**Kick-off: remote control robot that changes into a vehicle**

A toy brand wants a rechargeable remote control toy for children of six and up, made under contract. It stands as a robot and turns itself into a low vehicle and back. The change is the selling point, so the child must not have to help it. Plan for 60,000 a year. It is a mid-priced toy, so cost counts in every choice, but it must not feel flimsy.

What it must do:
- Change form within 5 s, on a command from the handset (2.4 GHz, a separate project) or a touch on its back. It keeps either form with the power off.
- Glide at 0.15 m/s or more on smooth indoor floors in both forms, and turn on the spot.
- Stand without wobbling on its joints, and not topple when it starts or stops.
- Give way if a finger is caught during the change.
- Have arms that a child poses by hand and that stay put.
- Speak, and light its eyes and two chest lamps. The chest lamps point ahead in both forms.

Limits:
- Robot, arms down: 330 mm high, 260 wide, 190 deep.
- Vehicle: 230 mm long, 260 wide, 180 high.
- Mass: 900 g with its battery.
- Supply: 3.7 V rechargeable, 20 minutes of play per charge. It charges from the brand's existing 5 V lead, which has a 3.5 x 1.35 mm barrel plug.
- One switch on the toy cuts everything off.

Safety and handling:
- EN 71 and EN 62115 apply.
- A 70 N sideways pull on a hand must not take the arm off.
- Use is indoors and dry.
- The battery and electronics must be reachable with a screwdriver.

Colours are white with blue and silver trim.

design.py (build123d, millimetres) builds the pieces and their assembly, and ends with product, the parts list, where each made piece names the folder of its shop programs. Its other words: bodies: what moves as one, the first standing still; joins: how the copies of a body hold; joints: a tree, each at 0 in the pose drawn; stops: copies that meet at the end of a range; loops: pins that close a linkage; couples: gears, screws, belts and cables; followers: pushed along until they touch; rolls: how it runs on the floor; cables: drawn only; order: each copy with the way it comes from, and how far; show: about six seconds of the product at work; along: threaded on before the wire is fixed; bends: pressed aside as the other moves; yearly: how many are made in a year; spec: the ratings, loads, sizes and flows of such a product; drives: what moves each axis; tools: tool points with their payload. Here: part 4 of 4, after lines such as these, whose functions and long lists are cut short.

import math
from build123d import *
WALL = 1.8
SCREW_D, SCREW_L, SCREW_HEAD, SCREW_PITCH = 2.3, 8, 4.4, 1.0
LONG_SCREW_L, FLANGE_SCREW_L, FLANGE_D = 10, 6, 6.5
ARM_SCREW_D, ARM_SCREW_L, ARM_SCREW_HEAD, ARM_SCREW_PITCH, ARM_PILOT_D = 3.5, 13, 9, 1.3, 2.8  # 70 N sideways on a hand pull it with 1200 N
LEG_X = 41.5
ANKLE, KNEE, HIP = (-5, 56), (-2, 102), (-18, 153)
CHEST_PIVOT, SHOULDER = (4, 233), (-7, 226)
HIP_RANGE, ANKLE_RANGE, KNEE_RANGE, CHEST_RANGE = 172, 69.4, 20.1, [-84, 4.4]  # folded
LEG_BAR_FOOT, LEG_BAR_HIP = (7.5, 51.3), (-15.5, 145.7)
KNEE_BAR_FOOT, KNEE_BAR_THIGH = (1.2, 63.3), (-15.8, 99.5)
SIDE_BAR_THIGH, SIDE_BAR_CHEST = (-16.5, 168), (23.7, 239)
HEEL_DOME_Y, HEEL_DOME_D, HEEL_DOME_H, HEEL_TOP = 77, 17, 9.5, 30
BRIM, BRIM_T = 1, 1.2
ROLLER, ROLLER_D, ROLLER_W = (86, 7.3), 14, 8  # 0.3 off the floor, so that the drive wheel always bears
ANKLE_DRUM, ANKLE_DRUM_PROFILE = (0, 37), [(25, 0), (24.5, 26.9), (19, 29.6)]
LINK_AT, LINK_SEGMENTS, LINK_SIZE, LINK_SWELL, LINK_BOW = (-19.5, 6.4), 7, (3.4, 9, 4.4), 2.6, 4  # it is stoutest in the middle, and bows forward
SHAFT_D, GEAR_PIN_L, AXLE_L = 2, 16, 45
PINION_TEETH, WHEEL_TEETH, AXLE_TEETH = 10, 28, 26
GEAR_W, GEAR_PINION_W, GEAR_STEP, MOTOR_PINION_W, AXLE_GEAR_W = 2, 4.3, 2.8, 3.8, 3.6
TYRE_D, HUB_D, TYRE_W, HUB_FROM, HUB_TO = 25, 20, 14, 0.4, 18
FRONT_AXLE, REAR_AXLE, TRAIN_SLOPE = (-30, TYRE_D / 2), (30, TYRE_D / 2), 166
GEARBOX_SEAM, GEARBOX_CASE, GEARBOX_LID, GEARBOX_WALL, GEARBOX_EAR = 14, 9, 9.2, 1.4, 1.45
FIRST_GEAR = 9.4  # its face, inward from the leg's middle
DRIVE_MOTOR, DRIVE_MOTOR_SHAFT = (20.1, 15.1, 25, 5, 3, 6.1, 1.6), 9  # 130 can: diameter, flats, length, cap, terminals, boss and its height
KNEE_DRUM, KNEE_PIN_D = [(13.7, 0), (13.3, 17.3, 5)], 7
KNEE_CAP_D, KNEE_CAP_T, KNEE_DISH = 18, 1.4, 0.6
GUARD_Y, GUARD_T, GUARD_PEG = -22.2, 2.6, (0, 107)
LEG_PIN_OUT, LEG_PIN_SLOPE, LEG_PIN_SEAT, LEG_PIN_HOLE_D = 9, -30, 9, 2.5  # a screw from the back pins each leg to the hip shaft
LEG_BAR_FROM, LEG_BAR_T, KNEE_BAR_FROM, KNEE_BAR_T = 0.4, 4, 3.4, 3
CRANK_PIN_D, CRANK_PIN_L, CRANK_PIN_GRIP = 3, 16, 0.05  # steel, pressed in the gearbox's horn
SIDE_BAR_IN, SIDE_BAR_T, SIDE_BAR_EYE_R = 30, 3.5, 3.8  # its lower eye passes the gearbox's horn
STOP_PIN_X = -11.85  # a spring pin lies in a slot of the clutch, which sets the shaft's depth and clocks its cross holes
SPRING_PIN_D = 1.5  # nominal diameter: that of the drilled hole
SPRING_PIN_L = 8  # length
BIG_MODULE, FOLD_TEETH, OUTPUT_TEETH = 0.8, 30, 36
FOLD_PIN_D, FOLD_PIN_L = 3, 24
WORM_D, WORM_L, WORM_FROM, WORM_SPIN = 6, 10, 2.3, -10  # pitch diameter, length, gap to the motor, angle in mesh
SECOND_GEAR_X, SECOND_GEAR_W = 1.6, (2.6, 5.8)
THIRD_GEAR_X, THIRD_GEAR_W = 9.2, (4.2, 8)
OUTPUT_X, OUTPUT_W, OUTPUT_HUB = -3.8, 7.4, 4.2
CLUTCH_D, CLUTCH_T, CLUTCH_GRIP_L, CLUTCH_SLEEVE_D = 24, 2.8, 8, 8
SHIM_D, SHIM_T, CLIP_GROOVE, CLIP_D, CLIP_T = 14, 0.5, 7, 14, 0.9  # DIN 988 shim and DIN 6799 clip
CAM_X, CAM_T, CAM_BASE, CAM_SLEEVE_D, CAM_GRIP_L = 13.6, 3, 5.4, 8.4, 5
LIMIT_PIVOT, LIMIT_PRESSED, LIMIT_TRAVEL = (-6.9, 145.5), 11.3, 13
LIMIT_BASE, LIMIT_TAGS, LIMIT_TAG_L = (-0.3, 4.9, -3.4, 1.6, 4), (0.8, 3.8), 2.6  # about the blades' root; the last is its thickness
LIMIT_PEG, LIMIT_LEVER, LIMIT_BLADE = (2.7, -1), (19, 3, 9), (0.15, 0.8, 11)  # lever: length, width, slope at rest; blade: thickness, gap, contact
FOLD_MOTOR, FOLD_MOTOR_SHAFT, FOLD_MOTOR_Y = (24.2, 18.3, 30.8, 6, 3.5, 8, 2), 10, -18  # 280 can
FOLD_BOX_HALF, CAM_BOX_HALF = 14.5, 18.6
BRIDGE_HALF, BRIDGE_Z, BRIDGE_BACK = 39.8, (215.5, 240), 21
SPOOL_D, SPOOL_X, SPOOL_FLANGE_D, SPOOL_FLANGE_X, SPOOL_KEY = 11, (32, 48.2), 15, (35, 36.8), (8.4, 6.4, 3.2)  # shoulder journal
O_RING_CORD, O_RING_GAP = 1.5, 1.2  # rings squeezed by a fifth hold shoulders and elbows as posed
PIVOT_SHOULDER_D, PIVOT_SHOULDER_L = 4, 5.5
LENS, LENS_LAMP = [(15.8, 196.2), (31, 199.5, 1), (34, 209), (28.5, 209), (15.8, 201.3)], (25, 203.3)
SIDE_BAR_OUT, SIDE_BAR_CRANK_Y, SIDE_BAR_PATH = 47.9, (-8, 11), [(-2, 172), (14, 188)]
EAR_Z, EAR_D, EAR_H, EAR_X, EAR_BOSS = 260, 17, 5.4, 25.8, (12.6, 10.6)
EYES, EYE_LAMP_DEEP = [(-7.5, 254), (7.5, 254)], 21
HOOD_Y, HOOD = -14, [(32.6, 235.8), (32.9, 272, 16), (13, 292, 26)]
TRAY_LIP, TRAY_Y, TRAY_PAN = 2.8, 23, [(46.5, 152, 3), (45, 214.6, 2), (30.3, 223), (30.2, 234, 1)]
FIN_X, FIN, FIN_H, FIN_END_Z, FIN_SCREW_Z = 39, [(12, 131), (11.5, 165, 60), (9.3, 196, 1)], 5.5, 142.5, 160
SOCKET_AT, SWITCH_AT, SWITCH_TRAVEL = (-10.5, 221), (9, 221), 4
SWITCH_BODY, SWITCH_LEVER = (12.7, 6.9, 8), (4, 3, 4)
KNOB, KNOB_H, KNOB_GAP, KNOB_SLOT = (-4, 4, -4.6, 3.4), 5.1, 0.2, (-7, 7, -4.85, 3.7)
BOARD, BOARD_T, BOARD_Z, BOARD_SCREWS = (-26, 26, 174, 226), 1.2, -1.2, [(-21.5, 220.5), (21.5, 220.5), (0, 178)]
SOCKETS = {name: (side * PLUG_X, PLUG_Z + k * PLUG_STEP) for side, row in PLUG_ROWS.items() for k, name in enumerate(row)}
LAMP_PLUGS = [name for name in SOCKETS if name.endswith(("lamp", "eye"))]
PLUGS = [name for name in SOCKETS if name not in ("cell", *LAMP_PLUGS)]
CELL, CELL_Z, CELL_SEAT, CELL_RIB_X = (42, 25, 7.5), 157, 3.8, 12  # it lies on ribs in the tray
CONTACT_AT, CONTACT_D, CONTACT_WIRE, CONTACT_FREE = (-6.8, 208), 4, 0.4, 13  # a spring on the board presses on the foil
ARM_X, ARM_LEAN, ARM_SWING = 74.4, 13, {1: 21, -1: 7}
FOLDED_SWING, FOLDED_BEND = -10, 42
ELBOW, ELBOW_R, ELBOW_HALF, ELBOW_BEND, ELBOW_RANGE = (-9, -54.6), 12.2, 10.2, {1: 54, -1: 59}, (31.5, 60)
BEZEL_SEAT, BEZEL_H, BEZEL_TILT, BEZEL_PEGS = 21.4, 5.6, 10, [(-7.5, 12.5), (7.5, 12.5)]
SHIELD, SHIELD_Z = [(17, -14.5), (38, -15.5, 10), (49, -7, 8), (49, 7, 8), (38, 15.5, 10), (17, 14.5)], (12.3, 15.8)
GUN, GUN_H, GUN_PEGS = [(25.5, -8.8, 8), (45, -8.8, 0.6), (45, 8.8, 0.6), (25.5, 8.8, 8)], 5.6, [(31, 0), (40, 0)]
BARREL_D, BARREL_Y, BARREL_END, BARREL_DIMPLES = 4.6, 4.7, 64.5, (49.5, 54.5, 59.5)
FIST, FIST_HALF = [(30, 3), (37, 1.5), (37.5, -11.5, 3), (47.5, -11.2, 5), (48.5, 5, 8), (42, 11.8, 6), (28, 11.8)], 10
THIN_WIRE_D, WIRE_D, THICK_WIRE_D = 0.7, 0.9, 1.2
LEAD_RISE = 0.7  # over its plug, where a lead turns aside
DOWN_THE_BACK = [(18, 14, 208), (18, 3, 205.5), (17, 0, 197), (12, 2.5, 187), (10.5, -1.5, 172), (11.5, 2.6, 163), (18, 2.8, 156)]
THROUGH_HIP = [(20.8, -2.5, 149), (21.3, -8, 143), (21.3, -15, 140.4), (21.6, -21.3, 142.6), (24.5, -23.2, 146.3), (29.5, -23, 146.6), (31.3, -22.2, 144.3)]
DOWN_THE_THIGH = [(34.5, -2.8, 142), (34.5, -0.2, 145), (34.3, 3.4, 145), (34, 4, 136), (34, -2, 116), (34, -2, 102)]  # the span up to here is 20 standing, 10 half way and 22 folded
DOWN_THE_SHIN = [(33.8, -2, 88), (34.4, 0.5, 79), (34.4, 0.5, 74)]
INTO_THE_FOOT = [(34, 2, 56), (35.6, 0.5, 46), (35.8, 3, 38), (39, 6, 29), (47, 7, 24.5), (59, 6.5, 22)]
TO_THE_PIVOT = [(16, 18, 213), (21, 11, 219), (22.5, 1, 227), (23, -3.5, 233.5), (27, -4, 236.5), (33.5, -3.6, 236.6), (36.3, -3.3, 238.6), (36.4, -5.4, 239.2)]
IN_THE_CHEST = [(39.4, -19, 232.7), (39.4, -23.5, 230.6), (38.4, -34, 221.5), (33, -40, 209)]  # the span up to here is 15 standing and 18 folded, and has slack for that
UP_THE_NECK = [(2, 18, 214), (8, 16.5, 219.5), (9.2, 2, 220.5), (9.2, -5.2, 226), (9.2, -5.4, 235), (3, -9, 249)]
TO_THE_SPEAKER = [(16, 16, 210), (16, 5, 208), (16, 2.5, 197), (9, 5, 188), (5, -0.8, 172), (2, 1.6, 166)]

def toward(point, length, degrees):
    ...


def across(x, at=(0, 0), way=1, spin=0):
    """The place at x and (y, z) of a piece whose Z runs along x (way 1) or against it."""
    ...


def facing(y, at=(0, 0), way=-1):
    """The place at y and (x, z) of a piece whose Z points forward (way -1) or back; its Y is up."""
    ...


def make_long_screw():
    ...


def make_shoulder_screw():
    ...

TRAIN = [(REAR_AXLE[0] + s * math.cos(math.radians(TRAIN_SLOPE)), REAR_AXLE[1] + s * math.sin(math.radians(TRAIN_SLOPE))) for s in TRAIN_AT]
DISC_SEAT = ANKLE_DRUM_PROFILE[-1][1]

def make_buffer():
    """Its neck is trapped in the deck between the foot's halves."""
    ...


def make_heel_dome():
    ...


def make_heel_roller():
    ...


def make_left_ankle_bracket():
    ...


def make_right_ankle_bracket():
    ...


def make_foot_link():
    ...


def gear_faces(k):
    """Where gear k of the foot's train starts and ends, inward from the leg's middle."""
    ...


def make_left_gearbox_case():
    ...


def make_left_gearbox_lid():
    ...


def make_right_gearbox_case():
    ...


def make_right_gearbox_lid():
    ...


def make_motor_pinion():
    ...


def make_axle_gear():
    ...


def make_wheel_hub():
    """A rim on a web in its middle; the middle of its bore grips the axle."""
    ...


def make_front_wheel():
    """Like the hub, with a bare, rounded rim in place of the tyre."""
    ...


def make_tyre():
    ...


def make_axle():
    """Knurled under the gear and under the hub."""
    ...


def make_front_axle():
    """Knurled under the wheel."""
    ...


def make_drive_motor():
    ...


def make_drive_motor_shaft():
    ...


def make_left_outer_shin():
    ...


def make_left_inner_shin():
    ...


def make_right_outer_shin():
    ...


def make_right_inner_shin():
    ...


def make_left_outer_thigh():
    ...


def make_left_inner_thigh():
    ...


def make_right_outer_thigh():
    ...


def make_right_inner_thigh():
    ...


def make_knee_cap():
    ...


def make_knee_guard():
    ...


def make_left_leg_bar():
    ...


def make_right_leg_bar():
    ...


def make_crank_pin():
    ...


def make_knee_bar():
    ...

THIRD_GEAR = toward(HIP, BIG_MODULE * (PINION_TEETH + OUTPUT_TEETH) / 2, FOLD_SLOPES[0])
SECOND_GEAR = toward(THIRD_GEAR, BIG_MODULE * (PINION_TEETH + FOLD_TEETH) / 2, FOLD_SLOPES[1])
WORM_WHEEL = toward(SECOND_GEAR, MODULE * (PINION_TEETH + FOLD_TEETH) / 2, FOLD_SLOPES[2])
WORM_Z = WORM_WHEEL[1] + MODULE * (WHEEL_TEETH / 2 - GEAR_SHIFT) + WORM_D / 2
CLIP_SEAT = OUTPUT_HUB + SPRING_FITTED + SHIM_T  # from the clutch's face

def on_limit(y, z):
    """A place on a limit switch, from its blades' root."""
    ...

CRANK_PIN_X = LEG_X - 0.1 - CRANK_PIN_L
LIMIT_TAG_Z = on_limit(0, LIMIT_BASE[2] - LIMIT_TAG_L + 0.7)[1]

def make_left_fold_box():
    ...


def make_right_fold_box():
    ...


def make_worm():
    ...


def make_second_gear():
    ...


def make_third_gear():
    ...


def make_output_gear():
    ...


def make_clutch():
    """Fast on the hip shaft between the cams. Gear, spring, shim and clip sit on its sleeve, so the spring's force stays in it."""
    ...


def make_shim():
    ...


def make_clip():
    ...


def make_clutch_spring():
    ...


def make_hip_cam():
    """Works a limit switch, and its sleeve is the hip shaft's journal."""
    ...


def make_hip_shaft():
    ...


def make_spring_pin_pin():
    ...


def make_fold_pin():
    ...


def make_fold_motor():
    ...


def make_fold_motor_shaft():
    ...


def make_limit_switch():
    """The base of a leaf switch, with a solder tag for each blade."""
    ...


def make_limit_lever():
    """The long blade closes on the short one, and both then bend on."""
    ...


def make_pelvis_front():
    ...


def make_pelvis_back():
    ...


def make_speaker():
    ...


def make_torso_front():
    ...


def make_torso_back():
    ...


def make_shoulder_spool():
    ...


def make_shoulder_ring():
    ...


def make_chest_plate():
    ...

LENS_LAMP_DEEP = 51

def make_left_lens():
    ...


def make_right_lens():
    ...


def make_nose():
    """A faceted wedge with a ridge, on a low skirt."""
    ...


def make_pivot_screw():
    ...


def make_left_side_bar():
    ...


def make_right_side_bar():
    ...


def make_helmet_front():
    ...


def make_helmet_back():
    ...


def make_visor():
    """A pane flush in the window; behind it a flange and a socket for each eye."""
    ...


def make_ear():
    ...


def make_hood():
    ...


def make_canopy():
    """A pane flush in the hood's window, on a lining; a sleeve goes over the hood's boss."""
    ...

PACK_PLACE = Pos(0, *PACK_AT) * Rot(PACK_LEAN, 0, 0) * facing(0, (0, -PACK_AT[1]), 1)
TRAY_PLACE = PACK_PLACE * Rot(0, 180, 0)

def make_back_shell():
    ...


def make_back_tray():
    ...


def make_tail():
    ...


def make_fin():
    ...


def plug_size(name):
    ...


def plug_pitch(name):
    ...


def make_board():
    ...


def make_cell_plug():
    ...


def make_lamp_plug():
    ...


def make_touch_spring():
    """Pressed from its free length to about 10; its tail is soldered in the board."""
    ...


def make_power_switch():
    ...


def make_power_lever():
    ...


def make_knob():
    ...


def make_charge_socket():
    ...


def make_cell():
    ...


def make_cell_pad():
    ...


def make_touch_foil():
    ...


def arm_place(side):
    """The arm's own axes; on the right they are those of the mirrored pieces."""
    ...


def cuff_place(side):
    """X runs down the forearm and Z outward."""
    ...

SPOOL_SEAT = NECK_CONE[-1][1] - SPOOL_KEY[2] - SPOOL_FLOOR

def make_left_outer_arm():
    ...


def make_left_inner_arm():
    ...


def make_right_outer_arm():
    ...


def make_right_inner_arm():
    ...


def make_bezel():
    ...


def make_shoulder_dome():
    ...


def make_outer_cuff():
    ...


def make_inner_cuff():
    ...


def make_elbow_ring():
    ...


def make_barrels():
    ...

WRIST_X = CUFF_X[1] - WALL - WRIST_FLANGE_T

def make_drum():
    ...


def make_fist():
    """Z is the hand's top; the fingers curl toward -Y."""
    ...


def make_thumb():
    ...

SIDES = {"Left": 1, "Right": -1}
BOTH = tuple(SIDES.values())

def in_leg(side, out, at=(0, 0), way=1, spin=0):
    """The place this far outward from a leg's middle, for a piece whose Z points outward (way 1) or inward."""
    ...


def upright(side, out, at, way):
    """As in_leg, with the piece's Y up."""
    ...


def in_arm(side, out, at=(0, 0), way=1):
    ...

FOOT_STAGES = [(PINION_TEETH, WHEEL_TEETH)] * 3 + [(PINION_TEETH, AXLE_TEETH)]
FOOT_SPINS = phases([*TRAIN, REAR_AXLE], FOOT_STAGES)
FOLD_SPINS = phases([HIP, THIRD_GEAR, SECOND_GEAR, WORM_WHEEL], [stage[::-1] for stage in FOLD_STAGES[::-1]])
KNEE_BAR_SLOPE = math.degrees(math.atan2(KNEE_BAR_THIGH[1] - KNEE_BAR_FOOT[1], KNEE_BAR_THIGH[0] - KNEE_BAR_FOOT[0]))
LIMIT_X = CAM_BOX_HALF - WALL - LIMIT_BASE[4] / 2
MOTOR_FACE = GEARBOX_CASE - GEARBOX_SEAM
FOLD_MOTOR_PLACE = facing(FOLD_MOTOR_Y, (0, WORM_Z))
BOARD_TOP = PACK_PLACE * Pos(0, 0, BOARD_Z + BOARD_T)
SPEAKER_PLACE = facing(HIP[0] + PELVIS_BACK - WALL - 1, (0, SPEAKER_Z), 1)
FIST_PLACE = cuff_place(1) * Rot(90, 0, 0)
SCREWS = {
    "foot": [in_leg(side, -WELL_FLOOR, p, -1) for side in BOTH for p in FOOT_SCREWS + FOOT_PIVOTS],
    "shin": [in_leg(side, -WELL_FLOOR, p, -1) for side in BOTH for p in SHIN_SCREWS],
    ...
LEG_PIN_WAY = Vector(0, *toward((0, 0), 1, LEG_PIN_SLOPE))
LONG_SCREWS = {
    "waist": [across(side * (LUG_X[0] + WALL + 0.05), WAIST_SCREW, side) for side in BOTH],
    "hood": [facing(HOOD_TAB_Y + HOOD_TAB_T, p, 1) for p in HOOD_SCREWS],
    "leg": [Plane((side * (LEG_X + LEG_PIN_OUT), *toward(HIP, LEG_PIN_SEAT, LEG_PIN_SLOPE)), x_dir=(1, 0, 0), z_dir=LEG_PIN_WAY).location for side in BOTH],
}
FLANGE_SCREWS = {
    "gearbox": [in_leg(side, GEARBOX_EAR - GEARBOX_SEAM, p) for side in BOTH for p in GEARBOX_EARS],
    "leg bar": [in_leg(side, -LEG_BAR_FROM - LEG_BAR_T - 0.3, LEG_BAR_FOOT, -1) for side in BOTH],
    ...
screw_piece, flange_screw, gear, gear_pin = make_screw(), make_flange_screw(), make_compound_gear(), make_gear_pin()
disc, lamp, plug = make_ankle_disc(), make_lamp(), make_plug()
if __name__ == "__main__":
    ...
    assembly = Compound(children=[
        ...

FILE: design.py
        Pos(0, 0, LINK_AT[1]) * make_foot_link(),  # Foot link-1
        *[upright(side, way * DISC_SEAT, ANKLE_DRUM, way) * disc for side in BOTH for way in (1, -1)],  # Ankle disc
        *[Pos(side * LEG_X, HEEL_DOME_Y, HEEL_TOP - WALL - BRIM_T - 0.2) * make_heel_dome() for side in BOTH],  # Heel dome
        *[in_leg(side, 0, ROLLER) * make_heel_roller() for side in BOTH],  # Heel roller
        across(LEG_X - GEARBOX_SEAM) * make_left_gearbox_case(),  # Left gearbox case-1
        across(LEG_X - GEARBOX_SEAM) * make_left_gearbox_lid(),  # Left gearbox lid-1
        across(GEARBOX_SEAM - LEG_X) * make_right_gearbox_case(),  # Right gearbox case-1
        across(GEARBOX_SEAM - LEG_X) * make_right_gearbox_lid(),  # Right gearbox lid-1
        *[in_leg(side, MOTOR_FACE, TRAIN[0], -1, TRAIN_SLOPE + 90) * make_drive_motor() for side in BOTH],  # Drive motor
        *[in_leg(side, MOTOR_FACE, TRAIN[0], -1) * make_drive_motor_shaft() for side in BOTH],  # Drive motor shaft
        *[in_leg(side, 1.2 - FIRST_GEAR, TRAIN[0], -1, FOOT_SPINS[0]) * make_motor_pinion() for side in BOTH],  # Motor pinion
        *[place * gear for place in [in_leg(side, -gear_faces(k)[0], TRAIN[k + 1], -1, FOOT_SPINS[k + 1]) for side in BOTH for k in range(3)] + [across(-GEAR_W / 2, WORM_WHEEL, 1, FOLD_SPINS[3])]],  # Compound gear
        *[place * gear_pin for place in [in_leg(side, GEAR_PIN_L / 2 - GEARBOX_SEAM, at, -1) for side in BOTH for at in TRAIN[1:]] + [across(-GEAR_PIN_L / 2, WORM_WHEEL)] + [in_leg(side, -GEAR_PIN_L / 2, ROLLER) for side in BOTH]],  # Gear pin
        *[in_leg(side, AXLE_GEAR_W - gear_faces(2)[1], REAR_AXLE, -1, FOOT_SPINS[4]) * make_axle_gear() for side in BOTH],  # Axle gear
        *[in_leg(side, -AXLE_L / 2, REAR_AXLE) * make_axle() for side in BOTH],  # Axle
        *[in_leg(side, -AXLE_L / 2, FRONT_AXLE) * make_front_axle() for side in BOTH],  # Front axle
        *[in_leg(side, (HUB_FROM + HUB_TO) / 2, REAR_AXLE) * make_wheel_hub() for side in BOTH],  # Wheel hub
        *[in_leg(side, (HUB_FROM + HUB_TO) / 2, REAR_AXLE) * make_tyre() for side in BOTH],  # Tyre
        *[in_leg(side, (HUB_FROM + HUB_TO) / 2, FRONT_AXLE) * make_front_wheel() for side in BOTH],  # Front wheel
        *[across(side * LEG_X) * make_buffer() for side in BOTH],  # Buffer
        across(LEG_X) * make_left_ankle_bracket(),  # Left ankle bracket-1
        across(-LEG_X) * make_right_ankle_bracket(),  # Right ankle bracket-1
        across(LEG_X) * make_left_outer_shin(),  # Left outer shin-1
        across(LEG_X) * make_left_inner_shin(),  # Left inner shin-1
        across(-LEG_X) * make_right_outer_shin(),  # Right outer shin-1
        across(-LEG_X) * make_right_inner_shin(),  # Right inner shin-1
        across(LEG_X) * make_left_outer_thigh(),  # Left outer thigh-1
        across(LEG_X) * make_left_inner_thigh(),  # Left inner thigh-1
        across(-LEG_X) * make_right_outer_thigh(),  # Right outer thigh-1
        across(-LEG_X) * make_right_inner_thigh(),  # Right inner thigh-1
        *[in_leg(side, KNEE_DRUM[-1][1] - KNEE_DISH, KNEE) * make_knee_cap() for side in BOTH],  # Knee cap
        *[facing(GUARD_Y, (side * LEG_X, 0)) * make_knee_guard() for side in BOTH],  # Knee guard
        across(LEG_X - LEG_BAR_FROM - LEG_BAR_T / 2) * make_left_leg_bar(),  # Left leg bar-1
        across(LEG_BAR_FROM + LEG_BAR_T / 2 - LEG_X) * make_right_leg_bar(),  # Right leg bar-1
        *[across(side * (LEG_X + KNEE_BAR_FROM + KNEE_BAR_T / 2) - KNEE_BAR_T / 2, KNEE_BAR_FOOT, 1, KNEE_BAR_SLOPE) * make_knee_bar() for side in BOTH],  # Knee bar
        across(0) * make_left_fold_box(),  # Left fold box-1
        across(0) * make_right_fold_box(),  # Right fold box-1
        *[across(side * CRANK_PIN_X, LEG_BAR_HIP, side) * make_crank_pin() for side in BOTH],  # Crank pin
        FOLD_MOTOR_PLACE * make_fold_motor(),  # Fold motor-1
        FOLD_MOTOR_PLACE * make_fold_motor_shaft(),  # Fold motor shaft-1
        FOLD_MOTOR_PLACE * Pos(0, 0, WORM_FROM) * Rot(0, 0, WORM_SPIN) * make_worm(),  # Worm-1
        across(SECOND_GEAR_X, SECOND_GEAR, 1, FOLD_SPINS[2]) * make_second_gear(),  # Second gear-1
        across(THIRD_GEAR_X, THIRD_GEAR, -1, FOLD_SPINS[1]) * make_third_gear(),  # Third gear-1
        *[across(-FOLD_PIN_L / 2, at) * make_fold_pin() for at in (SECOND_GEAR, THIRD_GEAR)],  # Fold pin
        across(OUTPUT_X, HIP) * make_output_gear(),  # Output gear-1
        across(OUTPUT_X, HIP) * make_clutch(),  # Clutch-1
        across(OUTPUT_X + OUTPUT_HUB, HIP) * make_clutch_spring(),  # Clutch spring-1
        across(OUTPUT_X + CLIP_SEAT - SHIM_T, HIP) * make_shim(),  # Shim-1
        across(OUTPUT_X + CLIP_SEAT + 0.04, HIP) * make_clip(),  # Clip-1
        across(0, HIP) * make_hip_shaft(),  # Hip shaft-1
        Plane((STOP_PIN_X, *toward(HIP, SPRING_PIN_L / 2, LEG_PIN_SLOPE)), x_dir=(1, 0, 0), z_dir=LEG_PIN_WAY).location * make_spring_pin_pin(),  # Stop pin-1
        *[across(side * CAM_X, HIP, side) * make_hip_cam() for side in BOTH],  # Hip cam
        *[across(side * LIMIT_X, LIMIT_PIVOT) * make_limit_switch() for side in BOTH],  # Limit switch
        *[across(side * LIMIT_X, LIMIT_PIVOT, 1, LIMIT_PRESSED * (side > 0) - LIMIT_LEVER[2]) * make_limit_lever() for side in BOTH],  # Limit lever
        facing(HIP[0]) * make_pelvis_front(),  # Pelvis front-1
        facing(HIP[0], way=1) * make_pelvis_back(),  # Pelvis back-1
        SPEAKER_PLACE * make_speaker(),  # Speaker-1
        facing(SHOULDER[0]) * make_torso_front(),  # Torso front-1
        facing(SHOULDER[0], way=1) * make_torso_back(),  # Torso back-1
        facing(0) * make_chest_plate(),  # Chest plate-1
        facing(0) * make_nose(),  # Nose-1
        facing(0) * make_left_lens(),  # Left lens-1
        facing(0) * make_right_lens(),  # Right lens-1
        *[place * lamp for place in [facing(-LENS_LAMP_DEEP, (side * LENS_LAMP[0], LENS_LAMP[1])) for side in BOTH] + [facing(SHOULDER[0] - EYE_LAMP_DEEP, p) for p in EYES]],  # Lamp
        *[across(side * x, at, side) * make_pivot_screw() for x, at in ((BRIDGE_HALF + PIVOT_SHOULDER_L, CHEST_PIVOT), (SIDE_BAR_OUT + SIDE_BAR_T + 0.3, SIDE_BAR_CHEST)) for side in BOTH],  # Pivot screw
        across(0) * make_left_side_bar(),  # Left side bar-1
        across(0) * make_right_side_bar(),  # Right side bar-1
        facing(SHOULDER[0]) * make_helmet_front(),  # Helmet front-1
        facing(SHOULDER[0], way=1) * make_helmet_back(),  # Helmet back-1
        facing(SHOULDER[0]) * make_visor(),  # Visor-1
        *[across(side * (EAR_X - WALL - BRIM_T - 0.2), (SHOULDER[0], EAR_Z), side) * make_ear() for side in BOTH],  # Ear
        facing(HOOD_Y, way=1) * make_hood(),  # Hood-1
        facing(HOOD_Y, way=1) * make_canopy(),  # Canopy-1
        TRAY_PLACE * make_back_tray(),  # Back tray-1
        PACK_PLACE * make_back_shell(),  # Back shell-1
        PACK_PLACE * make_tail(),  # Tail-1
        *[PACK_PLACE * Pos(side * FIN_X, 0) * make_fin() for side in BOTH],  # Fin
        PACK_PLACE * Pos(0, 0, BOARD_Z) * make_board(),  # Board-1
        *[BOARD_TOP * Pos(*SOCKETS[name]) * plug for name in PLUGS],  # Plug
        BOARD_TOP * Pos(*SOCKETS["cell"]) * make_cell_plug(),  # Cell plug-1
        *[BOARD_TOP * Pos(*SOCKETS[name]) * make_lamp_plug() for name in LAMP_PLUGS],  # Lamp plug
        BOARD_TOP * Pos(*CONTACT_AT) * make_touch_spring(),  # Touch spring-1
        BOARD_TOP * Pos(*SWITCH_AT) * make_power_switch(),  # Power switch-1
        BOARD_TOP * Pos(SWITCH_AT[0] - SWITCH_TRAVEL / 2, SWITCH_AT[1], SWITCH_BODY[2]) * make_power_lever(),  # Power lever-1
        BOARD_TOP * Pos(SWITCH_AT[0] - SWITCH_TRAVEL / 2, SWITCH_AT[1], SWITCH_BODY[2] + KNOB_GAP) * make_knob(),  # Knob-1
        BOARD_TOP * Pos(*SOCKET_AT) * make_charge_socket(),  # Charge socket-1
        PACK_PLACE * Pos(0, CELL_Z, CELL_SEAT) * make_cell(),  # Cell-1
        PACK_PLACE * Pos(0, CELL_Z, CELL_SEAT + CELL[2]) * make_cell_pad(),  # Cell pad-1
        PACK_PLACE * make_touch_foil(),  # Touch foil-1
        *[across(0, SHOULDER, side, ARM_SWING[side]) * make_shoulder_spool() for side in BOTH],  # Shoulder spool
        *[across(side * (ARM_X - SPOOL_SEAT), SHOULDER, side) * make_shoulder_screw() for side in BOTH],  # Shoulder screw
        *[across(side * (SPOOL_FLANGE_X[1] + O_RING_GAP / 2), SHOULDER) * make_shoulder_ring() for side in BOTH],  # Shoulder ring
        arm_place(1) * make_left_outer_arm(),  # Left outer arm-1
        arm_place(1) * make_left_inner_arm(),  # Left inner arm-1
        arm_place(-1) * make_right_outer_arm(),  # Right outer arm-1
        arm_place(-1) * make_right_inner_arm(),  # Right inner arm-1
        *[in_arm(side, BEZEL_SEAT) * make_bezel() for side in BOTH],  # Bezel
        *[in_arm(side, BEZEL_SEAT) * make_shoulder_dome() for side in BOTH],  # Shoulder dome
        *[cuff_place(side) * make_outer_cuff() for side in BOTH],  # Outer cuff
        *[cuff_place(side) * make_inner_cuff() for side in BOTH],  # Inner cuff
        *[cuff_place(side) * Pos(0, 0, ELBOW_HALF + O_RING_GAP / 2) * make_elbow_ring() for side in BOTH],  # Elbow ring
        *[cuff_place(side) * Pos(0, 0, SHIELD_Z[1] + GUN_H / 2) * make_barrels() for side in BOTH],  # Barrels
        cuff_place(-1) * Pos(WRIST_X, 0) * Rot(0, 90, 0) * make_drum(),  # Drum-1
        FIST_PLACE * make_fist(),  # Fist-1
        FIST_PLACE * Pos(0, 0, FIST_HALF) * make_thumb(),  # Thumb-1
        *[place * screw_piece for places in SCREWS.values() for place in places],  # Screw
        *[place * make_long_screw() for places in LONG_SCREWS.values() for place in places],  # Long screw
        *[place * flange_screw for places in FLANGE_SCREWS.values() for place in places],  # Flange screw
    ])


def named(piece, *numbers):
    return [f"{piece}-{number}" for number in numbers or (1,)]


def each(*pieces, copy=1):
    return [f"{piece}-{copy}" for piece in pieces]


def halves(hand, *pieces):
    return [f"{hand} {half} {piece}-1" for piece in pieces for half in ("outer", "inner")]


def fixing(group, copy=0, piece="Screw"):
    """The screws of a group, or those of its left (1) or right (2) side."""
    groups = {"Screw": SCREWS, "Long screw": LONG_SCREWS, "Flange screw": FLANGE_SCREWS}[piece]
    before = list(groups)[:list(groups).index(group)]
    first, count = 1 + sum(len(groups[name]) for name in before), len(groups[group])
    names = named(piece, *range(first, first + count))
    return names[(copy - 1) * count // 2:copy * count // 2] if copy else names


def flanged(group, copy=0):
    return fixing(group, copy, "Flange screw")


def long_fixing(group, copy=0):
    return fixing(group, copy, "Long screw")


def hinge(name, on, moves, x, at, **more):
    return {"name": name, "type": "hinge", "on": on, "moves": moves, "at": [x, *at], "axis": [1, 0, 0], **more}


def spot(place, x=0, y=0, z=0):
    return [round(v, 2) for v in (place * Pos(x, y, z)).position]


BOARD_PLUGS = named("Plug", *range(1, len(PLUGS) + 1)) + named("Lamp plug", *range(1, len(LAMP_PLUGS) + 1))
HANDS = [("Left", "left", 1, 1), ("Right", "right", -1, 2)]  # name, body prefix, side, copy
BODIES = {
    "frame": halves("Left", "foot"),
    "thighs": halves("Left", "thigh") + halves("Right", "thigh") + named("Knee cap", 1, 2) + named("Knee guard", 1, 2) + fixing("thigh") + flanged("thigh")
    + each("Hip shaft", "Stop pin", "Output gear", "Clutch", "Clutch spring", "Shim", "Clip") + named("Hip cam", 1, 2) + long_fixing("leg"),
    "torso": each("Left fold box", "Right fold box", "Fold motor", "Pelvis front", "Pelvis back", "Speaker", "Torso front", "Torso back", "Helmet front", "Helmet back", "Visor", "Hood", "Canopy",
                  "Back tray", "Back shell", "Tail", "Board", "Power switch", "Charge socket", "Cell plug", "Touch spring", "Cell", "Cell pad", "Touch foil")
    + [copy for piece in ("Fold pin", "Crank pin", "Limit switch", "Ear", "Fin", "Pivot screw", "Shoulder ring") for copy in named(piece, 1, 2)]
    + named("Gear pin", 7) + named("Lamp", 3, 4) + BOARD_PLUGS + flanged("board") + long_fixing("waist") + long_fixing("hood")
    + [copy for group in ("fold box", "pelvis", "torso", "tie", "helmet", "canopy", "tray", "shell", "fin") for copy in fixing(group)],
    "chest": each("Chest plate", "Nose", "Left lens", "Right lens") + named("Lamp", 1, 2) + named("Pivot screw", 3, 4),
    "fold rotor": each("Fold motor shaft", "Worm"),
    "worm wheel": named("Compound gear", 7),
    "second gear": named("Second gear"),
    "third gear": named("Third gear"),
    "power knob": each("Power lever", "Knob"),
}
for Hand, hand, side, n in HANDS:
    BODIES |= {
        f"{hand} shin": halves(Hand, "shin") + fixing("shin", n),
        f"{hand} leg bar": each(f"{Hand} leg bar"),
        f"{hand} knee bar": named("Knee bar", n),
        f"{hand} side bar": each(f"{Hand} side bar"),
        f"{hand} limit lever": named("Limit lever", n),
        f"{hand} rotor": each("Drive motor shaft", "Motor pinion", copy=n),
        **{f"{hand} gear {k}": named("Compound gear", 3 * n - 3 + k) for k in (1, 2, 3)},
        f"{hand} drive wheel": each("Axle gear", "Axle", "Wheel hub", "Tyre", copy=n),
        f"{hand} front wheel": each("Front axle", "Front wheel", copy=n),
        f"{hand} heel roller": named("Heel roller", n),
        f"{hand} arm": halves(Hand, "arm") + each("Shoulder spool", "Shoulder screw", "Bezel", "Shoulder dome", copy=n) + fixing("arm", n),
        f"{hand} forearm": each("Outer cuff", "Inner cuff", "Elbow ring", "Barrels", copy=n) + fixing("elbow", n) + (each("Fist", "Thumb") if side > 0 else each("Drum")),
    }

FOOT_GEARS = ["rotor", "gear 1", "gear 2", "gear 3", "drive wheel"]
JOINTS = [
    hinge("left ankle", "frame", "left shin", LEG_X, ANKLE, range=[-ANKLE_RANGE, 0]),
    hinge("right ankle", "frame", "right shin", -LEG_X, ANKLE, range=[-ANKLE_RANGE, 0]),
    hinge("knee", "left shin", "thighs", LEG_X, KNEE, range=[-KNEE_RANGE, 0]),
    hinge("hip", "thighs", "torso", 0, HIP, range=[0, HIP_RANGE]),  # just past its ends the side bars meet the thighs, and the collar the shins
    hinge("chest plate", "torso", "chest", 0, CHEST_PIVOT, range=CHEST_RANGE),
    hinge("third gear", "torso", "third gear", 0, THIRD_GEAR),
    hinge("second gear", "torso", "second gear", 0, SECOND_GEAR),
    hinge("worm wheel", "torso", "worm wheel", 0, WORM_WHEEL),
    {**hinge("fold rotor", "torso", "fold rotor", 0, (FOLD_MOTOR_Y, WORM_Z)), "axis": [0, 1, 0]},
    {"name": "power switch", "type": "slide", "on": "torso", "moves": "power knob", "at": spot(BOARD_TOP, *SWITCH_AT, SWITCH_BODY[2]), "axis": [-1, 0, 0], "range": [0, SWITCH_TRAVEL],
     "holds_by": each("Power switch", "Power lever")},
]
LOOPS = [{"between": ["right shin", "thighs"], "at": [-LEG_X, *KNEE], "axis": [1, 0, 0]}]
COUPLES = [
    {"follows": "third gear", "drive": "hip", "ratio": OUTPUT_TEETH / PINION_TEETH, "between": each("Third gear", "Output gear")},
    {"follows": "second gear", "drive": "third gear", "ratio": -FOLD_TEETH / PINION_TEETH, "between": each("Second gear", "Third gear")},
    {"follows": "worm wheel", "drive": "second gear", "ratio": -FOLD_TEETH / PINION_TEETH, "between": ["Compound gear-7", "Second gear-1"]},
    {"follows": "fold rotor", "drive": "worm wheel", "ratio": WHEEL_TEETH, "between": ["Worm-1", "Compound gear-7"]},
]
FOLLOWERS, WHEELS = [], []
# The fold gives 2 mN m x 907 x 0.3. Its driver's limit of 3.2 mN m would give 0.87, but the clutch lets go by 0.72. The driver brakes it by shorting the motor, and the worm locks
DRIVES = [{"joint": "hip", "by": each("Fold motor", "Fold motor shaft"), "rated": 0.54, "peak": 0.72, "speed": 54, "brake": True}]

for Hand, hand, side, n in HANDS:
    x, elbow = side * LEG_X, arm_place(side) * Pos(*ELBOW)
    JOINTS += [
        hinge(f"{hand} leg bar", "frame", f"{hand} leg bar", x, LEG_BAR_FOOT),
        hinge(f"{hand} knee bar", "frame", f"{hand} knee bar", x, KNEE_BAR_FOOT),
        hinge(f"{hand} side bar", "thighs", f"{hand} side bar", side * SIDE_BAR_IN, SIDE_BAR_THIGH),
        hinge(f"{hand} limit lever", "torso", f"{hand} limit lever", side * LIMIT_X, LIMIT_PIVOT, range=[round(end - LIMIT_PRESSED * (side > 0), 1) for end in (0, LIMIT_TRAVEL)]),
        *(hinge(f"{hand} {name}", "frame", f"{hand} {name}", x, at) for name, at in zip(FOOT_GEARS + ["front wheel", "heel roller"], TRAIN + [REAR_AXLE, FRONT_AXLE, ROLLER])),
        hinge(f"{hand} shoulder", "torso", f"{hand} arm", side * BRIDGE_HALF, SHOULDER, holds_by=each("Shoulder ring", "Shoulder spool", copy=n)),
        {"name": f"{hand} elbow", "type": "hinge", "on": f"{hand} arm", "moves": f"{hand} forearm", "at": spot(elbow), "axis": [round(v, 5) for v in Plane(elbow).z_dir],
         "range": [ELBOW_BEND[side] - v for v in ELBOW_RANGE[::-1]], "holds_by": [f"Elbow ring-{n}", f"{Hand} outer arm-1"]},
    ]
    LOOPS += [{"between": [f"{hand} {bar}", body], "at": [x, *at], "axis": [1, 0, 0]}
              for bar, body, at in (("leg bar", "torso", LEG_BAR_HIP), ("knee bar", "thighs", KNEE_BAR_THIGH), ("side bar", "chest", SIDE_BAR_CHEST))]
    gears = [f"Motor pinion-{n}", *named("Compound gear", 3 * n - 2, 3 * n - 1, 3 * n), f"Axle gear-{n}"]
    COUPLES += [{"follows": f"{hand} {FOOT_GEARS[k]}", "drive": f"{hand} {FOOT_GEARS[k + 1]}", "ratio": -FOOT_STAGES[k][1] / PINION_TEETH, "between": gears[k:k + 2]} for k in (3, 2, 1, 0)]
    FOLLOWERS.append({"joint": f"{hand} limit lever", "between": each("Limit lever", "Hip cam", copy=n), "toward": -1})
    WHEELS += [[f"{hand} drive wheel", f"Tyre-{n}"], [f"{hand} front wheel", f"Front wheel-{n}"], [f"{hand} heel roller", f"Heel roller-{n}"]]
    DRIVES.append({"joint": f"{hand} drive wheel", "by": each("Drive motor", "Drive motor shaft", copy=n), "rated": 0.027, "peak": 0.042, "speed": 900})  # 0.7 mN m, and 1.1 at its driver's limit, x 57 x 0.67

JOINS = [
    *([copy, "Hip shaft-1", "press"] for copy in ["Left outer thigh-1", "Right outer thigh-1", "Clutch-1", "Stop pin-1", *named("Hip cam", 1, 2)]),
    ["Worm-1", "Fold motor shaft-1", "press"], ["Knob-1", "Power lever-1", "press"], ["Nose-1", "Chest plate-1", "glue"], ["Thumb-1", "Fist-1", "glue"],
    ["Visor-1", "Helmet front-1", "glue"], ["Speaker-1", "Pelvis back-1", "glue"],
    ["Touch foil-1", "Back shell-1", "glue"], ["Cell pad-1", "Cell-1", "glue"],  # self-adhesive
    *([copy, "Board-1", "solder"] for copy in each("Power switch", "Charge socket", "Cell plug", "Touch spring") + BOARD_PLUGS),
]
for Hand, hand, side, n in HANDS:
    outer, inner = halves(Hand, "foot")
    JOINS += [[*pair, "press"] for pair in [
        (f"Drive motor-{n}", f"{Hand} gearbox case-1"), each("Motor pinion", "Drive motor shaft", copy=n),
        each("Axle gear", "Axle", copy=n), each("Wheel hub", "Axle", copy=n), each("Front wheel", "Front axle", copy=n), (f"Crank pin-{n}", f"{Hand} fold box-1")]]
    JOINS += [[*pair, "glue"] for pair in [
        (f"Ankle disc-{2 * n - 1}", outer), (f"Ankle disc-{2 * n}", inner), (f"Knee cap-{n}", f"{Hand} outer thigh-1"), (f"Knee guard-{n}", f"{Hand} outer thigh-1"),
        (f"Limit switch-{n}", f"{Hand} fold box-1"), (f"{Hand} lens-1", "Chest plate-1"), (f"Lamp-{n}", f"{Hand} lens-1"), (f"Lamp-{n + 2}", "Visor-1"),
        (f"Bezel-{n}", f"{Hand} outer arm-1"), each("Shoulder dome", "Bezel", copy=n), each("Barrels", "Outer cuff", copy=n)]]


def handed(*pieces):
    return [f"{Hand} {piece}" for Hand in SIDES for piece in pieces]


MADE = {  # (material, finish): pieces
    ("ABS", "white plastic"): handed(*(f"{half} {piece}" for piece in ("foot", "shin", "thigh", "arm") for half in ("outer", "inner")))
    + ["Pelvis front", "Pelvis back", "Torso front", "Torso back", "Chest plate", "Helmet front", "Helmet back", "Hood", "Back tray", "Back shell"],
    ("ABS", "#1f56b0 plastic"): ["Ankle disc", "Heel dome", "Knee cap", "Shoulder dome", "Fin"],
    ("ABS", "#b9bcc4 paint"): ["Knee guard", "Nose", "Bezel", "Outer cuff", "Inner cuff", "Barrels", "Drum", "Fist"],
    ("ABS", "black plastic"): handed("gearbox case", "gearbox lid", "fold box") + ["Ear", "Thumb", "Tail", "Knob"],
    ("PC", "#17171c plastic"): handed("lens") + ["Visor", "Canopy"],
    ("PP", "black plastic"): ["Foot link"],
    ("acetal (POM)", "black plastic"): handed("ankle bracket", "leg bar", "side bar") + ["Knee bar", "Heel roller", "Wheel hub", "Front wheel"],
    ("acetal (POM)", "#ece9df plastic"): ["Motor pinion", "Compound gear", "Axle gear", "Worm", "Second gear", "Third gear", "Output gear", "Clutch", "Hip cam", "Shoulder spool"],
    ("TPE", "black rubber"): ["Tyre", "Buffer"],
    ("foam", "black rubber"): ["Cell pad"],
    ("steel C45", "steel"): ["Hip shaft"],
    ("cold-heading steel C10C", "steel"): ["Axle", "Front axle"],
    ("spring steel", "steel"): ["Clutch spring"],
    ("FR4", "green plastic"): ["Board"],
}


def tapping(length, under=0, d=SCREW_D, pitch=SCREW_PITCH):
    return [{"male": True, "d": d, "pitch": -pitch, "from": [0, 0, -under], "to": [0, 0, -under - length]}]


def bought(name, finish, material, grams, **more):
    return {"bought": name, "finish": finish, "material": material, "grams": grams, **more}


DRIVE_MOTOR_NAME, FOLD_MOTOR_NAME = "small brushed DC motor 130, 3.7 V, 13000 rpm", "small brushed DC motor 280, 3 V, 9000 rpm"
LIMIT_NAME, SWITCH_NAME = "leaf switch, normally open, two tags, blade 19, 16 V 0.1 A", "slide switch SPDT, 12.7 x 6.9, 4 mm travel, lever 4, 3 A"
BOUGHT = {
    "Screw": {"bought": f"TAPPING {SCREW_D}x{SCREW_L}"},
    "Long screw": {"bought": f"TAPPING {SCREW_D}x{LONG_SCREW_L}"},
    "Flange screw": bought("washer-head tapping screw for plastics 2.3 x 6", "zinc steel", "steel", 0.35, threads=tapping(FLANGE_SCREW_L)),
    "Shoulder screw": bought(f"washer-head tapping screw for plastics {ARM_SCREW_D} x {ARM_SCREW_L}", "zinc steel", "steel", 1.4, threads=tapping(ARM_SCREW_L, 0, ARM_SCREW_D, ARM_SCREW_PITCH)),
    "Pivot screw": bought(f"shouldered tapping screw for plastics 2.3 x 6, shoulder {PIVOT_SHOULDER_D} x {PIVOT_SHOULDER_L}", "zinc steel", "steel", 1, threads=tapping(FLANGE_SCREW_L, PIVOT_SHOULDER_L)),
    "Gear pin": {"bought": f"ISO2338 {SHAFT_D}x{GEAR_PIN_L}"},
    "Fold pin": {"bought": f"ISO2338 {FOLD_PIN_D}x{FOLD_PIN_L}"},
    "Crank pin": {"bought": f"ISO2338 {CRANK_PIN_D}x{CRANK_PIN_L}"},
    "Stop pin": bought(f"slotted spring pin ISO 8752 {SPRING_PIN_D} x {SPRING_PIN_L}, heavy duty, 1.58 kN", "oiled spring steel", "spring steel", 0.066, flexible=True),
    "Shim": bought(f"shim ring {CLUTCH_SLEEVE_D} x {SHIM_D} x {SHIM_T}, steel, DIN 988", "steel", "steel", 0.4),
    "Clip": {"bought": f"DIN6799 {CLIP_GROOVE}"},
    "Shoulder ring": {"bought": f"ORING {SPOOL_D}x{O_RING_CORD}"},
    "Elbow ring": {"bought": f"ORING 8x{O_RING_CORD}"},
    "Drive motor": bought(DRIVE_MOTOR_NAME, "zinc steel", "steel", 16.6),
    "Drive motor shaft": bought(DRIVE_MOTOR_NAME, "steel", "steel", 0.3),
    "Fold motor": bought(FOLD_MOTOR_NAME, "zinc steel", "steel", 42),
    "Fold motor shaft": bought(FOLD_MOTOR_NAME, "steel", "steel", 0.3),
    "Limit switch": bought(LIMIT_NAME, "black plastic", "PBT", 0.2),
    "Limit lever": bought(LIMIT_NAME, "copper", "phosphor bronze", 0.15),
    "Power switch": bought(SWITCH_NAME, "zinc steel", "steel", 1.5),
    "Power lever": bought(SWITCH_NAME, "black plastic", "acetal (POM)", 0.3),
    "Charge socket": bought("DC socket 3.5 x 1.35, upright, PCB, 5 V 1 A", "black plastic", "PBT", 0.6),
    "Plug": bought("JST PH 2-pin socket with its keyed plug, 2 A", "white plastic", "PA66", 0.25),
    "Cell plug": bought("JST XH 2-pin socket with its keyed plug, 3 A", "white plastic", "PA66", 0.45),
    "Lamp plug": bought("JST ZH 2-pin socket with its keyed plug, 1 A", "white plastic", "PA66", 0.12),
    "Touch spring": bought(f"touch contact spring {CONTACT_D} x {CONTACT_FREE}, tinned, with solder tail", "zinc steel", "spring steel", 0.12),
    "Lamp": bought("LED 3 mm, blue, 3 V 20 mA", "clear", "epoxy", 0.12),
    "Speaker": bought("speaker 28 mm, 16 ohm, 0.5 W", "black plastic", "steel", 5.5),
    "Cell": bought("lithium polymer cell 752540, 3.7 V 600 mAh 15 C, with protection board and thermistor", "aluminium", "lithium polymer", 17),  # the thermistor works that board; two leads come out
    "Touch foil": bought("self-adhesive copper foil pad 20 x 23", "copper", "copper", 0.4),
}


def wire(stations, d, colour):
    """stations: (body, point). The wire heads from each one's neighbour to the other; into a free span it goes on as it was laid."""
    through = []
    for k, (body, point) in enumerate(stations):
        steps = [(Vector(b) - Vector(a)).normalized() for (first, a), (second, b) in zip(stations[max(k - 1, 0):k + 1], stations[max(k, 1):k + 2]) if first == second]
        through.append([body, [round(v, 2) for v in point], [round(v, 3) for v in sum(steps, Vector()).normalized()]])
    return {"d": d, "finish": f"{colour} rubber", "through": through}


def leads(plug, route, ends, d=WIRE_D, colours=("red", "black")):
    """Two wires side by side from a plug along a route; each then goes through its own end points, the last of them on its terminal."""
    wires, top = [], plug_size(plug)[2]
    for pin, end, colour in zip((-1, 1), ends, colours):
        start = [("torso", spot(BOARD_TOP * Pos(*SOCKETS[plug]), pin * plug_pitch(plug) / 2, 0, top + rise)) for rise in (0, LEAD_RISE)]
        aside, run = Vector(0, 0, 1), []
        for (_, before), (body, point), (_, after) in zip(start[-1:] + route, route, route[1:] + end[:1]):
            way = (Vector(after) - Vector(before)).normalized()
            aside = (aside - way * aside.dot(way)).normalized()
            run.append((body, Vector(point) + aside * (pin * d * 0.55)))
        wires.append(wire(start + run + end, d, colour))
    return wires


def on(body, side, points):
    return [(body, (side * x, y, z)) for x, y, z in points]


def to_torso(plug, lane):
    """Round the board's edge, and under it to the window into the torso, which it passes at x = lane."""
    x, y = SOCKETS[plug]
    edge = math.copysign(BOARD[1] + 2, x)
    bends = [(edge * 0.85, y, plug_size(plug)[2] + LEAD_RISE), (edge * 0.96, y, 2.5), (edge * 0.96, y, -2.8), (edge * 0.7 - lane * 0.2, (y + 208) / 2, -3.6)]
    return [("torso", spot(BOARD_TOP, *bend)) for bend in bends] + on("torso", 1, [(lane, TRAY_Y + 4, 209.5), (lane, TRAY_Y - 2.5, 211)])


def tabs(body, place, points, lead_in):
    return [[(body, spot(place, *(Vector(point) + Vector(lead_in)))), (body, spot(place, *point))] for point in points]


# Supply: one 3.7 V 600 mAh cell, through its protection board, its own 3 A plug, a 2 A resettable fuse and the 3 A slide switch, which also stops all motors.
# The drivers limit each motor's current, so that all loads together stay under 3 A; the controller runs either the wheels or the fold, 1.7 A at most.
# Charging: 5 V 0.42 A for about 100 minutes from the barrel socket through the board's charger. Logic: 3 V 30 mA; the handset speaks to the board's 2.4 GHz receiver.
# Wheel motors, 0.45 A running, limited to 0.67 A (0.9 W held): one bridge and one 0.75 A resettable fuse each, plugs "left motor" and "right motor", leads through hip, knee and ankle.
# Fold motor, 0.9 A running, limited to 1.33 A: two bridges side by side, plug "fold motor". Limit switches: plugs "standing" and "folded", read as two voltages on one input.
# When its switch closes the fold is braked in 3 degrees, creeps on to its stop, and is cut off there at 0.6 A. The wheels start and stop at 1 m/s2.
# The controller ends every move after 5 seconds or when the handset falls silent.
# Speaker, 0.4 W: a class D amplifier on the controller's DAC, plug "speaker". Touch foil: input "touch", through its spring.
# Lamps, 10 mA each at 3.7 V through a resistor of its own: output "eyes", plugs "left eye" and "right eye"; output "chest", plugs "left lamp" and "right lamp".
LAMP_PINS = [(-1.27, 0, -5), (1.27, 0, -5)]
CABLES = []
for (Hand, hand, side, n), limit in zip(HANDS, ("standing", "folded")):
    down = on("torso", side, DOWN_THE_BACK)
    leg = on("torso", side, THROUGH_HIP) + on("thighs", side, DOWN_THE_THIGH) + on(f"{hand} shin", side, DOWN_THE_SHIN) + on("frame", side, INTO_THE_FOOT)
    terminals = [toward(TRAIN[0], way * DRIVE_MOTOR[0] / 3, TRAIN_SLOPE + 90) for way in (1, -1)]
    reach = LEG_X + MOTOR_FACE + DRIVE_MOTOR[2] + DRIVE_MOTOR[4] * 0.6
    CABLES += leads(f"{hand} motor", to_torso(f"{hand} motor", side * 14.5) + down + leg, [on("frame", side, [(reach, y + 6, z), (reach, y + 1, z)]) for y, z in terminals])
    tags = [on("torso", side, [(x, on_limit(y, 0)[0], LIMIT_TAG_Z) for x in (CAM_BOX_HALF + 0.3, LIMIT_X + 0.8)]) for y in LIMIT_TAGS]
    beside = [(body, (x, y + 1.1, z + 1.1 * (z < 160))) for body, (x, y, z) in down] + on("torso", side, [(19.9, -1, 145)])
    CABLES += leads(limit, to_torso(limit, side * 12) + beside, tags, THIN_WIRE_D)
    lamp_pins = tabs("chest", facing(-LENS_LAMP_DEEP, (side * LENS_LAMP[0], LENS_LAMP[1])), LAMP_PINS, (0, 0, -4))
    route = to_torso(f"{hand} lamp", side * 9.5) + on("torso", side, TO_THE_PIVOT) + on("chest", side, IN_THE_CHEST)
    CABLES += leads(f"{hand} lamp", route, lamp_pins, THIN_WIRE_D, ("white", "white"))
    eye_pins = tabs("torso", facing(SHOULDER[0] - EYE_LAMP_DEEP, EYES[side > 0]), LAMP_PINS, (0, 0, -4))
    CABLES += leads(f"{hand} eye", to_torso(f"{hand} eye", side * 2 - 4.5) + on("torso", 1, UP_THE_NECK), eye_pins, THIN_WIRE_D)
CABLES += leads("fold motor", to_torso("fold motor", 1), tabs("torso", FOLD_MOTOR_PLACE, [(side * FOLD_MOTOR[0] / 3, 0, -FOLD_MOTOR[2] - FOLD_MOTOR[4]) for side in BOTH], (0, 0.5, -2)), THICK_WIRE_D)
CABLES += leads("speaker", to_torso("speaker", 7) + on("torso", 1, TO_THE_SPEAKER), tabs("torso", SPEAKER_PLACE, [(side * 1.5, 9.5, -3.8) for side in BOTH], (0, 3, -1.2)), THIN_WIRE_D)
CABLES += leads("cell", [("torso", spot(PACK_PLACE, *bend)) for bend in ((-17.5, 178.5, 10.7), (-14, 180, 10.3), (-7, 181, 7.5))], tabs("torso", PACK_PLACE, [(x, CELL_Z + CELL[1] / 2, CELL_SEAT + 4) for x in (-6, -3)], (0, 4, 0)), THICK_WIRE_D)


def put(copies, way=None, travel=40):
    copies = [copies] if isinstance(copies, str) else copies
    return {"put": copies, "from": [round(v, 5) for v in way], "travel": travel} if way is not None else {"put": copies}


def one_by_one(copies, way, travel=40):
    return [put(copy, way, travel) for copy in copies]


def group(name, first, *steps):
    return {"group": name, "steps": [put(first), *steps]}


def leg_steps(Hand, hand, side, n):
    """A leg is built on its three inner halves. The motor's leads are laid in while these lie open, and their plug hangs out at the hip; the screws go in from the inner side."""
    out, inward = Vector(side, 0, 0), Vector(-side, 0, 0)
    outer_foot, inner_foot, outer_shin, inner_shin, outer_thigh, inner_thigh = halves(Hand, "foot", "shin", "thigh")
    return [
        group(f"{hand} wheel", f"Wheel hub-{n}", put(f"Tyre-{n}", out)),
        group(f"{hand} axle", f"Axle-{n}", put(f"Axle gear-{n}", inward)),
        group(f"{hand} front axle", f"Front axle-{n}", put(f"Front wheel-{n}", out)),
        group(f"{hand} gearbox", f"{Hand} gearbox case-1", put(each("Drive motor", "Drive motor shaft", copy=n), out), put(f"Motor pinion-{n}", inward),
              put(named("Gear pin", 3 * n - 2, 3 * n - 1, 3 * n), inward), *one_by_one(named("Compound gear", 3 * n - 2, 3 * n - 1, 3 * n), inward),
              put(f"@{hand} axle", inward, 50), put(f"{Hand} gearbox lid-1", inward), put(f"@{hand} wheel", out)),
        group(f"{hand} bars", f"{Hand} ankle bracket-1", put(f"{Hand} leg bar-1", inward), put(flanged("leg bar", n), inward), put(f"Knee bar-{n}", out), put(flanged("knee bar", n), out)),
        group(f"{hand} thigh", inner_thigh, put(f"{Hand} side bar-1", out), put(flanged("thigh", n), out), put(inner_shin, out, 55)),
        group(f"{hand} leg", inner_foot, put(f"@{hand} gearbox", out, 55), put(flanged("gearbox", n), out), put(f"@{hand} front axle", out, 50),
              put(f"Gear pin-{7 + n}", out), put(f"Heel roller-{n}", out), put(f"Heel dome-{n}", out), put(f"Buffer-{n}", out), put(f"@{hand} thigh", out, 55),
              put(f"@{hand} bars", out), put(outer_shin, out), put(f"Knee guard-{n}", out), put(outer_thigh, out), put(outer_foot, out, 55),
              put(fixing("shin", n) + fixing("thigh", n) + fixing("foot", n), inward), put(f"Knee cap-{n}", out), put(f"Ankle disc-{2 * n - 1}", out), put(f"Ankle disc-{2 * n}", inward)),
    ]


def arm_steps(Hand, hand, side, n):
    out = Plane(in_arm(side, 0)).z_dir
    outer, inner = halves(Hand, "arm")
    held = [group("fist", "Fist-1", put("Thumb-1", Plane(FIST_PLACE).z_dir))] * (side > 0)
    return held + [
        group(f"{hand} arm", inner, put(outer, out), put(fixing("arm", n), -out), put(f"Inner cuff-{n}", -out), put("@fist" if side > 0 else "Drum-1", out),
              put(f"Elbow ring-{n}", out), put(f"Outer cuff-{n}", out, 50), put(fixing("elbow", n), -out), put(f"Barrels-{n}", out)),
        put(f"@{hand} arm", Vector(side, 0, 0)), put(f"Shoulder screw-{n}", Vector(side, 0, 0), 60), put(f"Bezel-{n}", out), put(f"Shoulder dome-{n}", out),
    ]


LEFT, RIGHT, AHEAD, BEHIND, ABOVE = Vector(1, 0, 0), Vector(-1, 0, 0), Vector(0, -1, 0), Vector(0, 1, 0), Vector(0, 0, 1)
PACK_WAY = Plane(PACK_PLACE).z_dir
ORDER = [
    put("Left fold box-1"), put("Crank pin-1", LEFT), put(each("Limit switch", "Limit lever"), RIGHT),
    group("hip shaft", "Hip shaft-1", put("Stop pin-1", LEG_PIN_WAY)),
    group("clutch", "Clutch-1", *one_by_one(each("Output gear", "Clutch spring", "Shim"), LEFT), put("Clip-1", AHEAD),
          put("@hip shaft", RIGHT, 100), put("Hip cam-1", LEFT, 45), put("Hip cam-2", RIGHT, 45)),
    put("Third gear-1", RIGHT), {**put("@clutch", RIGHT, 70), "aside": {"Third gear-1": [0, -0.2, 1.5]}}, put(named("Fold pin", 1, 2) + ["Gear pin-7"], RIGHT), *one_by_one(["Second gear-1", "Compound gear-7"], RIGHT),
    group("fold motor", each("Fold motor", "Fold motor shaft"), put("Worm-1", AHEAD)), put("@fold motor", RIGHT),
    group("fold box lid", "Right fold box-1", put("Crank pin-2", RIGHT), put(each("Limit switch", "Limit lever", copy=2), LEFT)), put("@fold box lid", RIGHT, 60), put(fixing("fold box"), RIGHT),
    # The gearbox is run to standing, and the legs go on while it is bare; pelvis and torso then close over all leads, whose plugs hang out of the back window.
    *leg_steps(*HANDS[0]), put("@left leg", LEFT, 45), *leg_steps(*HANDS[1]), put("@right leg", RIGHT, 45),
    put(long_fixing("leg"), LEG_PIN_WAY, 60), put("Foot link-1", -ABOVE), put(fixing("link"), -ABOVE),
    group("pelvis back", "Pelvis back-1", put("Speaker-1", AHEAD)), put("Pelvis front-1", AHEAD), put("@pelvis back", BEHIND), put(fixing("pelvis"), BEHIND),
    {"put": ["Torso front-1"], "path": [[0, 0, 22], [0, -50, 0]]}, put(long_fixing("waist", 1), LEFT), put(long_fixing("waist", 2), RIGHT),
    group("visor", "Visor-1", put(named("Lamp", 3, 4), BEHIND)),
    group("head", "Helmet front-1", put("@visor", BEHIND), put(named("Ear", 1, 2), BEHIND), put("Helmet back-1", BEHIND), put(fixing("helmet"), BEHIND)), put("@head", BEHIND, 60),
    *(group(f"{hand} spool", f"Shoulder spool-{n}", put(f"Shoulder ring-{n}", Vector(side, 0, 0))) for _, hand, side, n in HANDS),
    *({"put": [f"@{hand} spool"], "path": [[0, 9, 0], [0, 0, 40]]} for _, hand, _, _ in HANDS),
    put("Torso back-1", BEHIND), put(fixing("torso")[:-1], AHEAD, 50), put(fixing("torso")[-1:] + fixing("tie"), BEHIND),
    group("chest", "Chest plate-1", put("Nose-1", AHEAD), put("Left lens-1", BEHIND, 100), put("Right lens-1", BEHIND, 100)),
    put("@chest", ABOVE, 100), put(named("Pivot screw", 1, 3), LEFT), put(named("Pivot screw", 2, 4), RIGHT),
    *({"put": [f"Lamp-{n}"], "path": [[0, 5, 0], [side * 6, 0, -30]]} for _, _, side, n in HANDS),  # they hang on their leads till now
    put("Back tray-1", BEHIND), put(fixing("tray"), BEHIND),
    group("hood", "Hood-1", put("Canopy-1", AHEAD, 55), put(fixing("canopy"), AHEAD)), put("@hood", BEHIND, 50), put(long_fixing("hood"), BEHIND),
    group("board", "Board-1", put(BOARD_PLUGS + each("Cell plug", "Touch spring", "Charge socket"), PACK_WAY), put(each("Power switch", "Power lever"), PACK_WAY)),
    put("@board", PACK_WAY), put(flanged("board"), PACK_WAY), put("Knob-1", PACK_WAY), put("Tail-1", PACK_WAY), *one_by_one(each("Cell", "Cell pad"), PACK_WAY),
    group("shell", "Back shell-1", put("Touch foil-1", -PACK_WAY), put(named("Fin", 1, 2), PACK_WAY), put(fixing("fin"), PACK_WAY)),  # no lead hangs on it
    put("@shell", PACK_WAY), put(fixing("shell"), PACK_WAY),
    *arm_steps(*HANDS[0]), *arm_steps(*HANDS[1]),
]

ARMS_FOLDED = {f"{hand} {joint}": angle for _, hand, side, _ in HANDS for joint, angle in (("shoulder", FOLDED_SWING - ARM_SWING[side]), ("elbow", ELBOW_BEND[side] - FOLDED_BEND))}

product = {
    "name": "Transforming remote control toy robot",
    "yearly": 60000,
    "pieces": {piece: {"folder": piece.lower().replace(" ", "_"), "material": material, "finish": finish} for (material, finish), pieces in MADE.items() for piece in pieces} | BOUGHT,
    "bodies": BODIES,
    "joins": JOINS,
    "joints": JOINTS,
    "loops": LOOPS,
    "couples": COUPLES,
    "followers": FOLLOWERS,
    "stops": [{"joint": "knee", "at": 0, "between": ["Left outer shin-1", "Left outer thigh-1"]}],
    "bends": [[f"Buffer-{n}", shin] for Hand, _, _, n in HANDS for shin in halves(Hand, "shin")],
    "drives": DRIVES,
    "rolls": {"along": [0, -1, 0], "wheels": WHEELS},
    "tools": [{"on": f"Barrels-{n}", "at": spot(cuff_place(side), BARREL_END, 0, SHIELD_Z[1] + GUN_H / 2), "payload_kg": 0} for _, _, side, n in HANDS],  # the arms carry nothing
    "cables": CABLES,
    "order": ORDER,
    "show": [
        {"move": {"roll": 120}, "light": True, "seconds": 0.8},
        {"move": ARMS_FOLDED, "seconds": 0.5},
        {"move": {"hip": HIP_RANGE}, "seconds": 3.2},
        {"move": {"roll": 0}, "seconds": 0.8},
        {"move": {"hip": 0}, "seconds": 3.2},
    ],
    "spec": {"size": [230, 160, 295], "grams": 748, "volts": 3.7, "run_hours": 0.33},
}
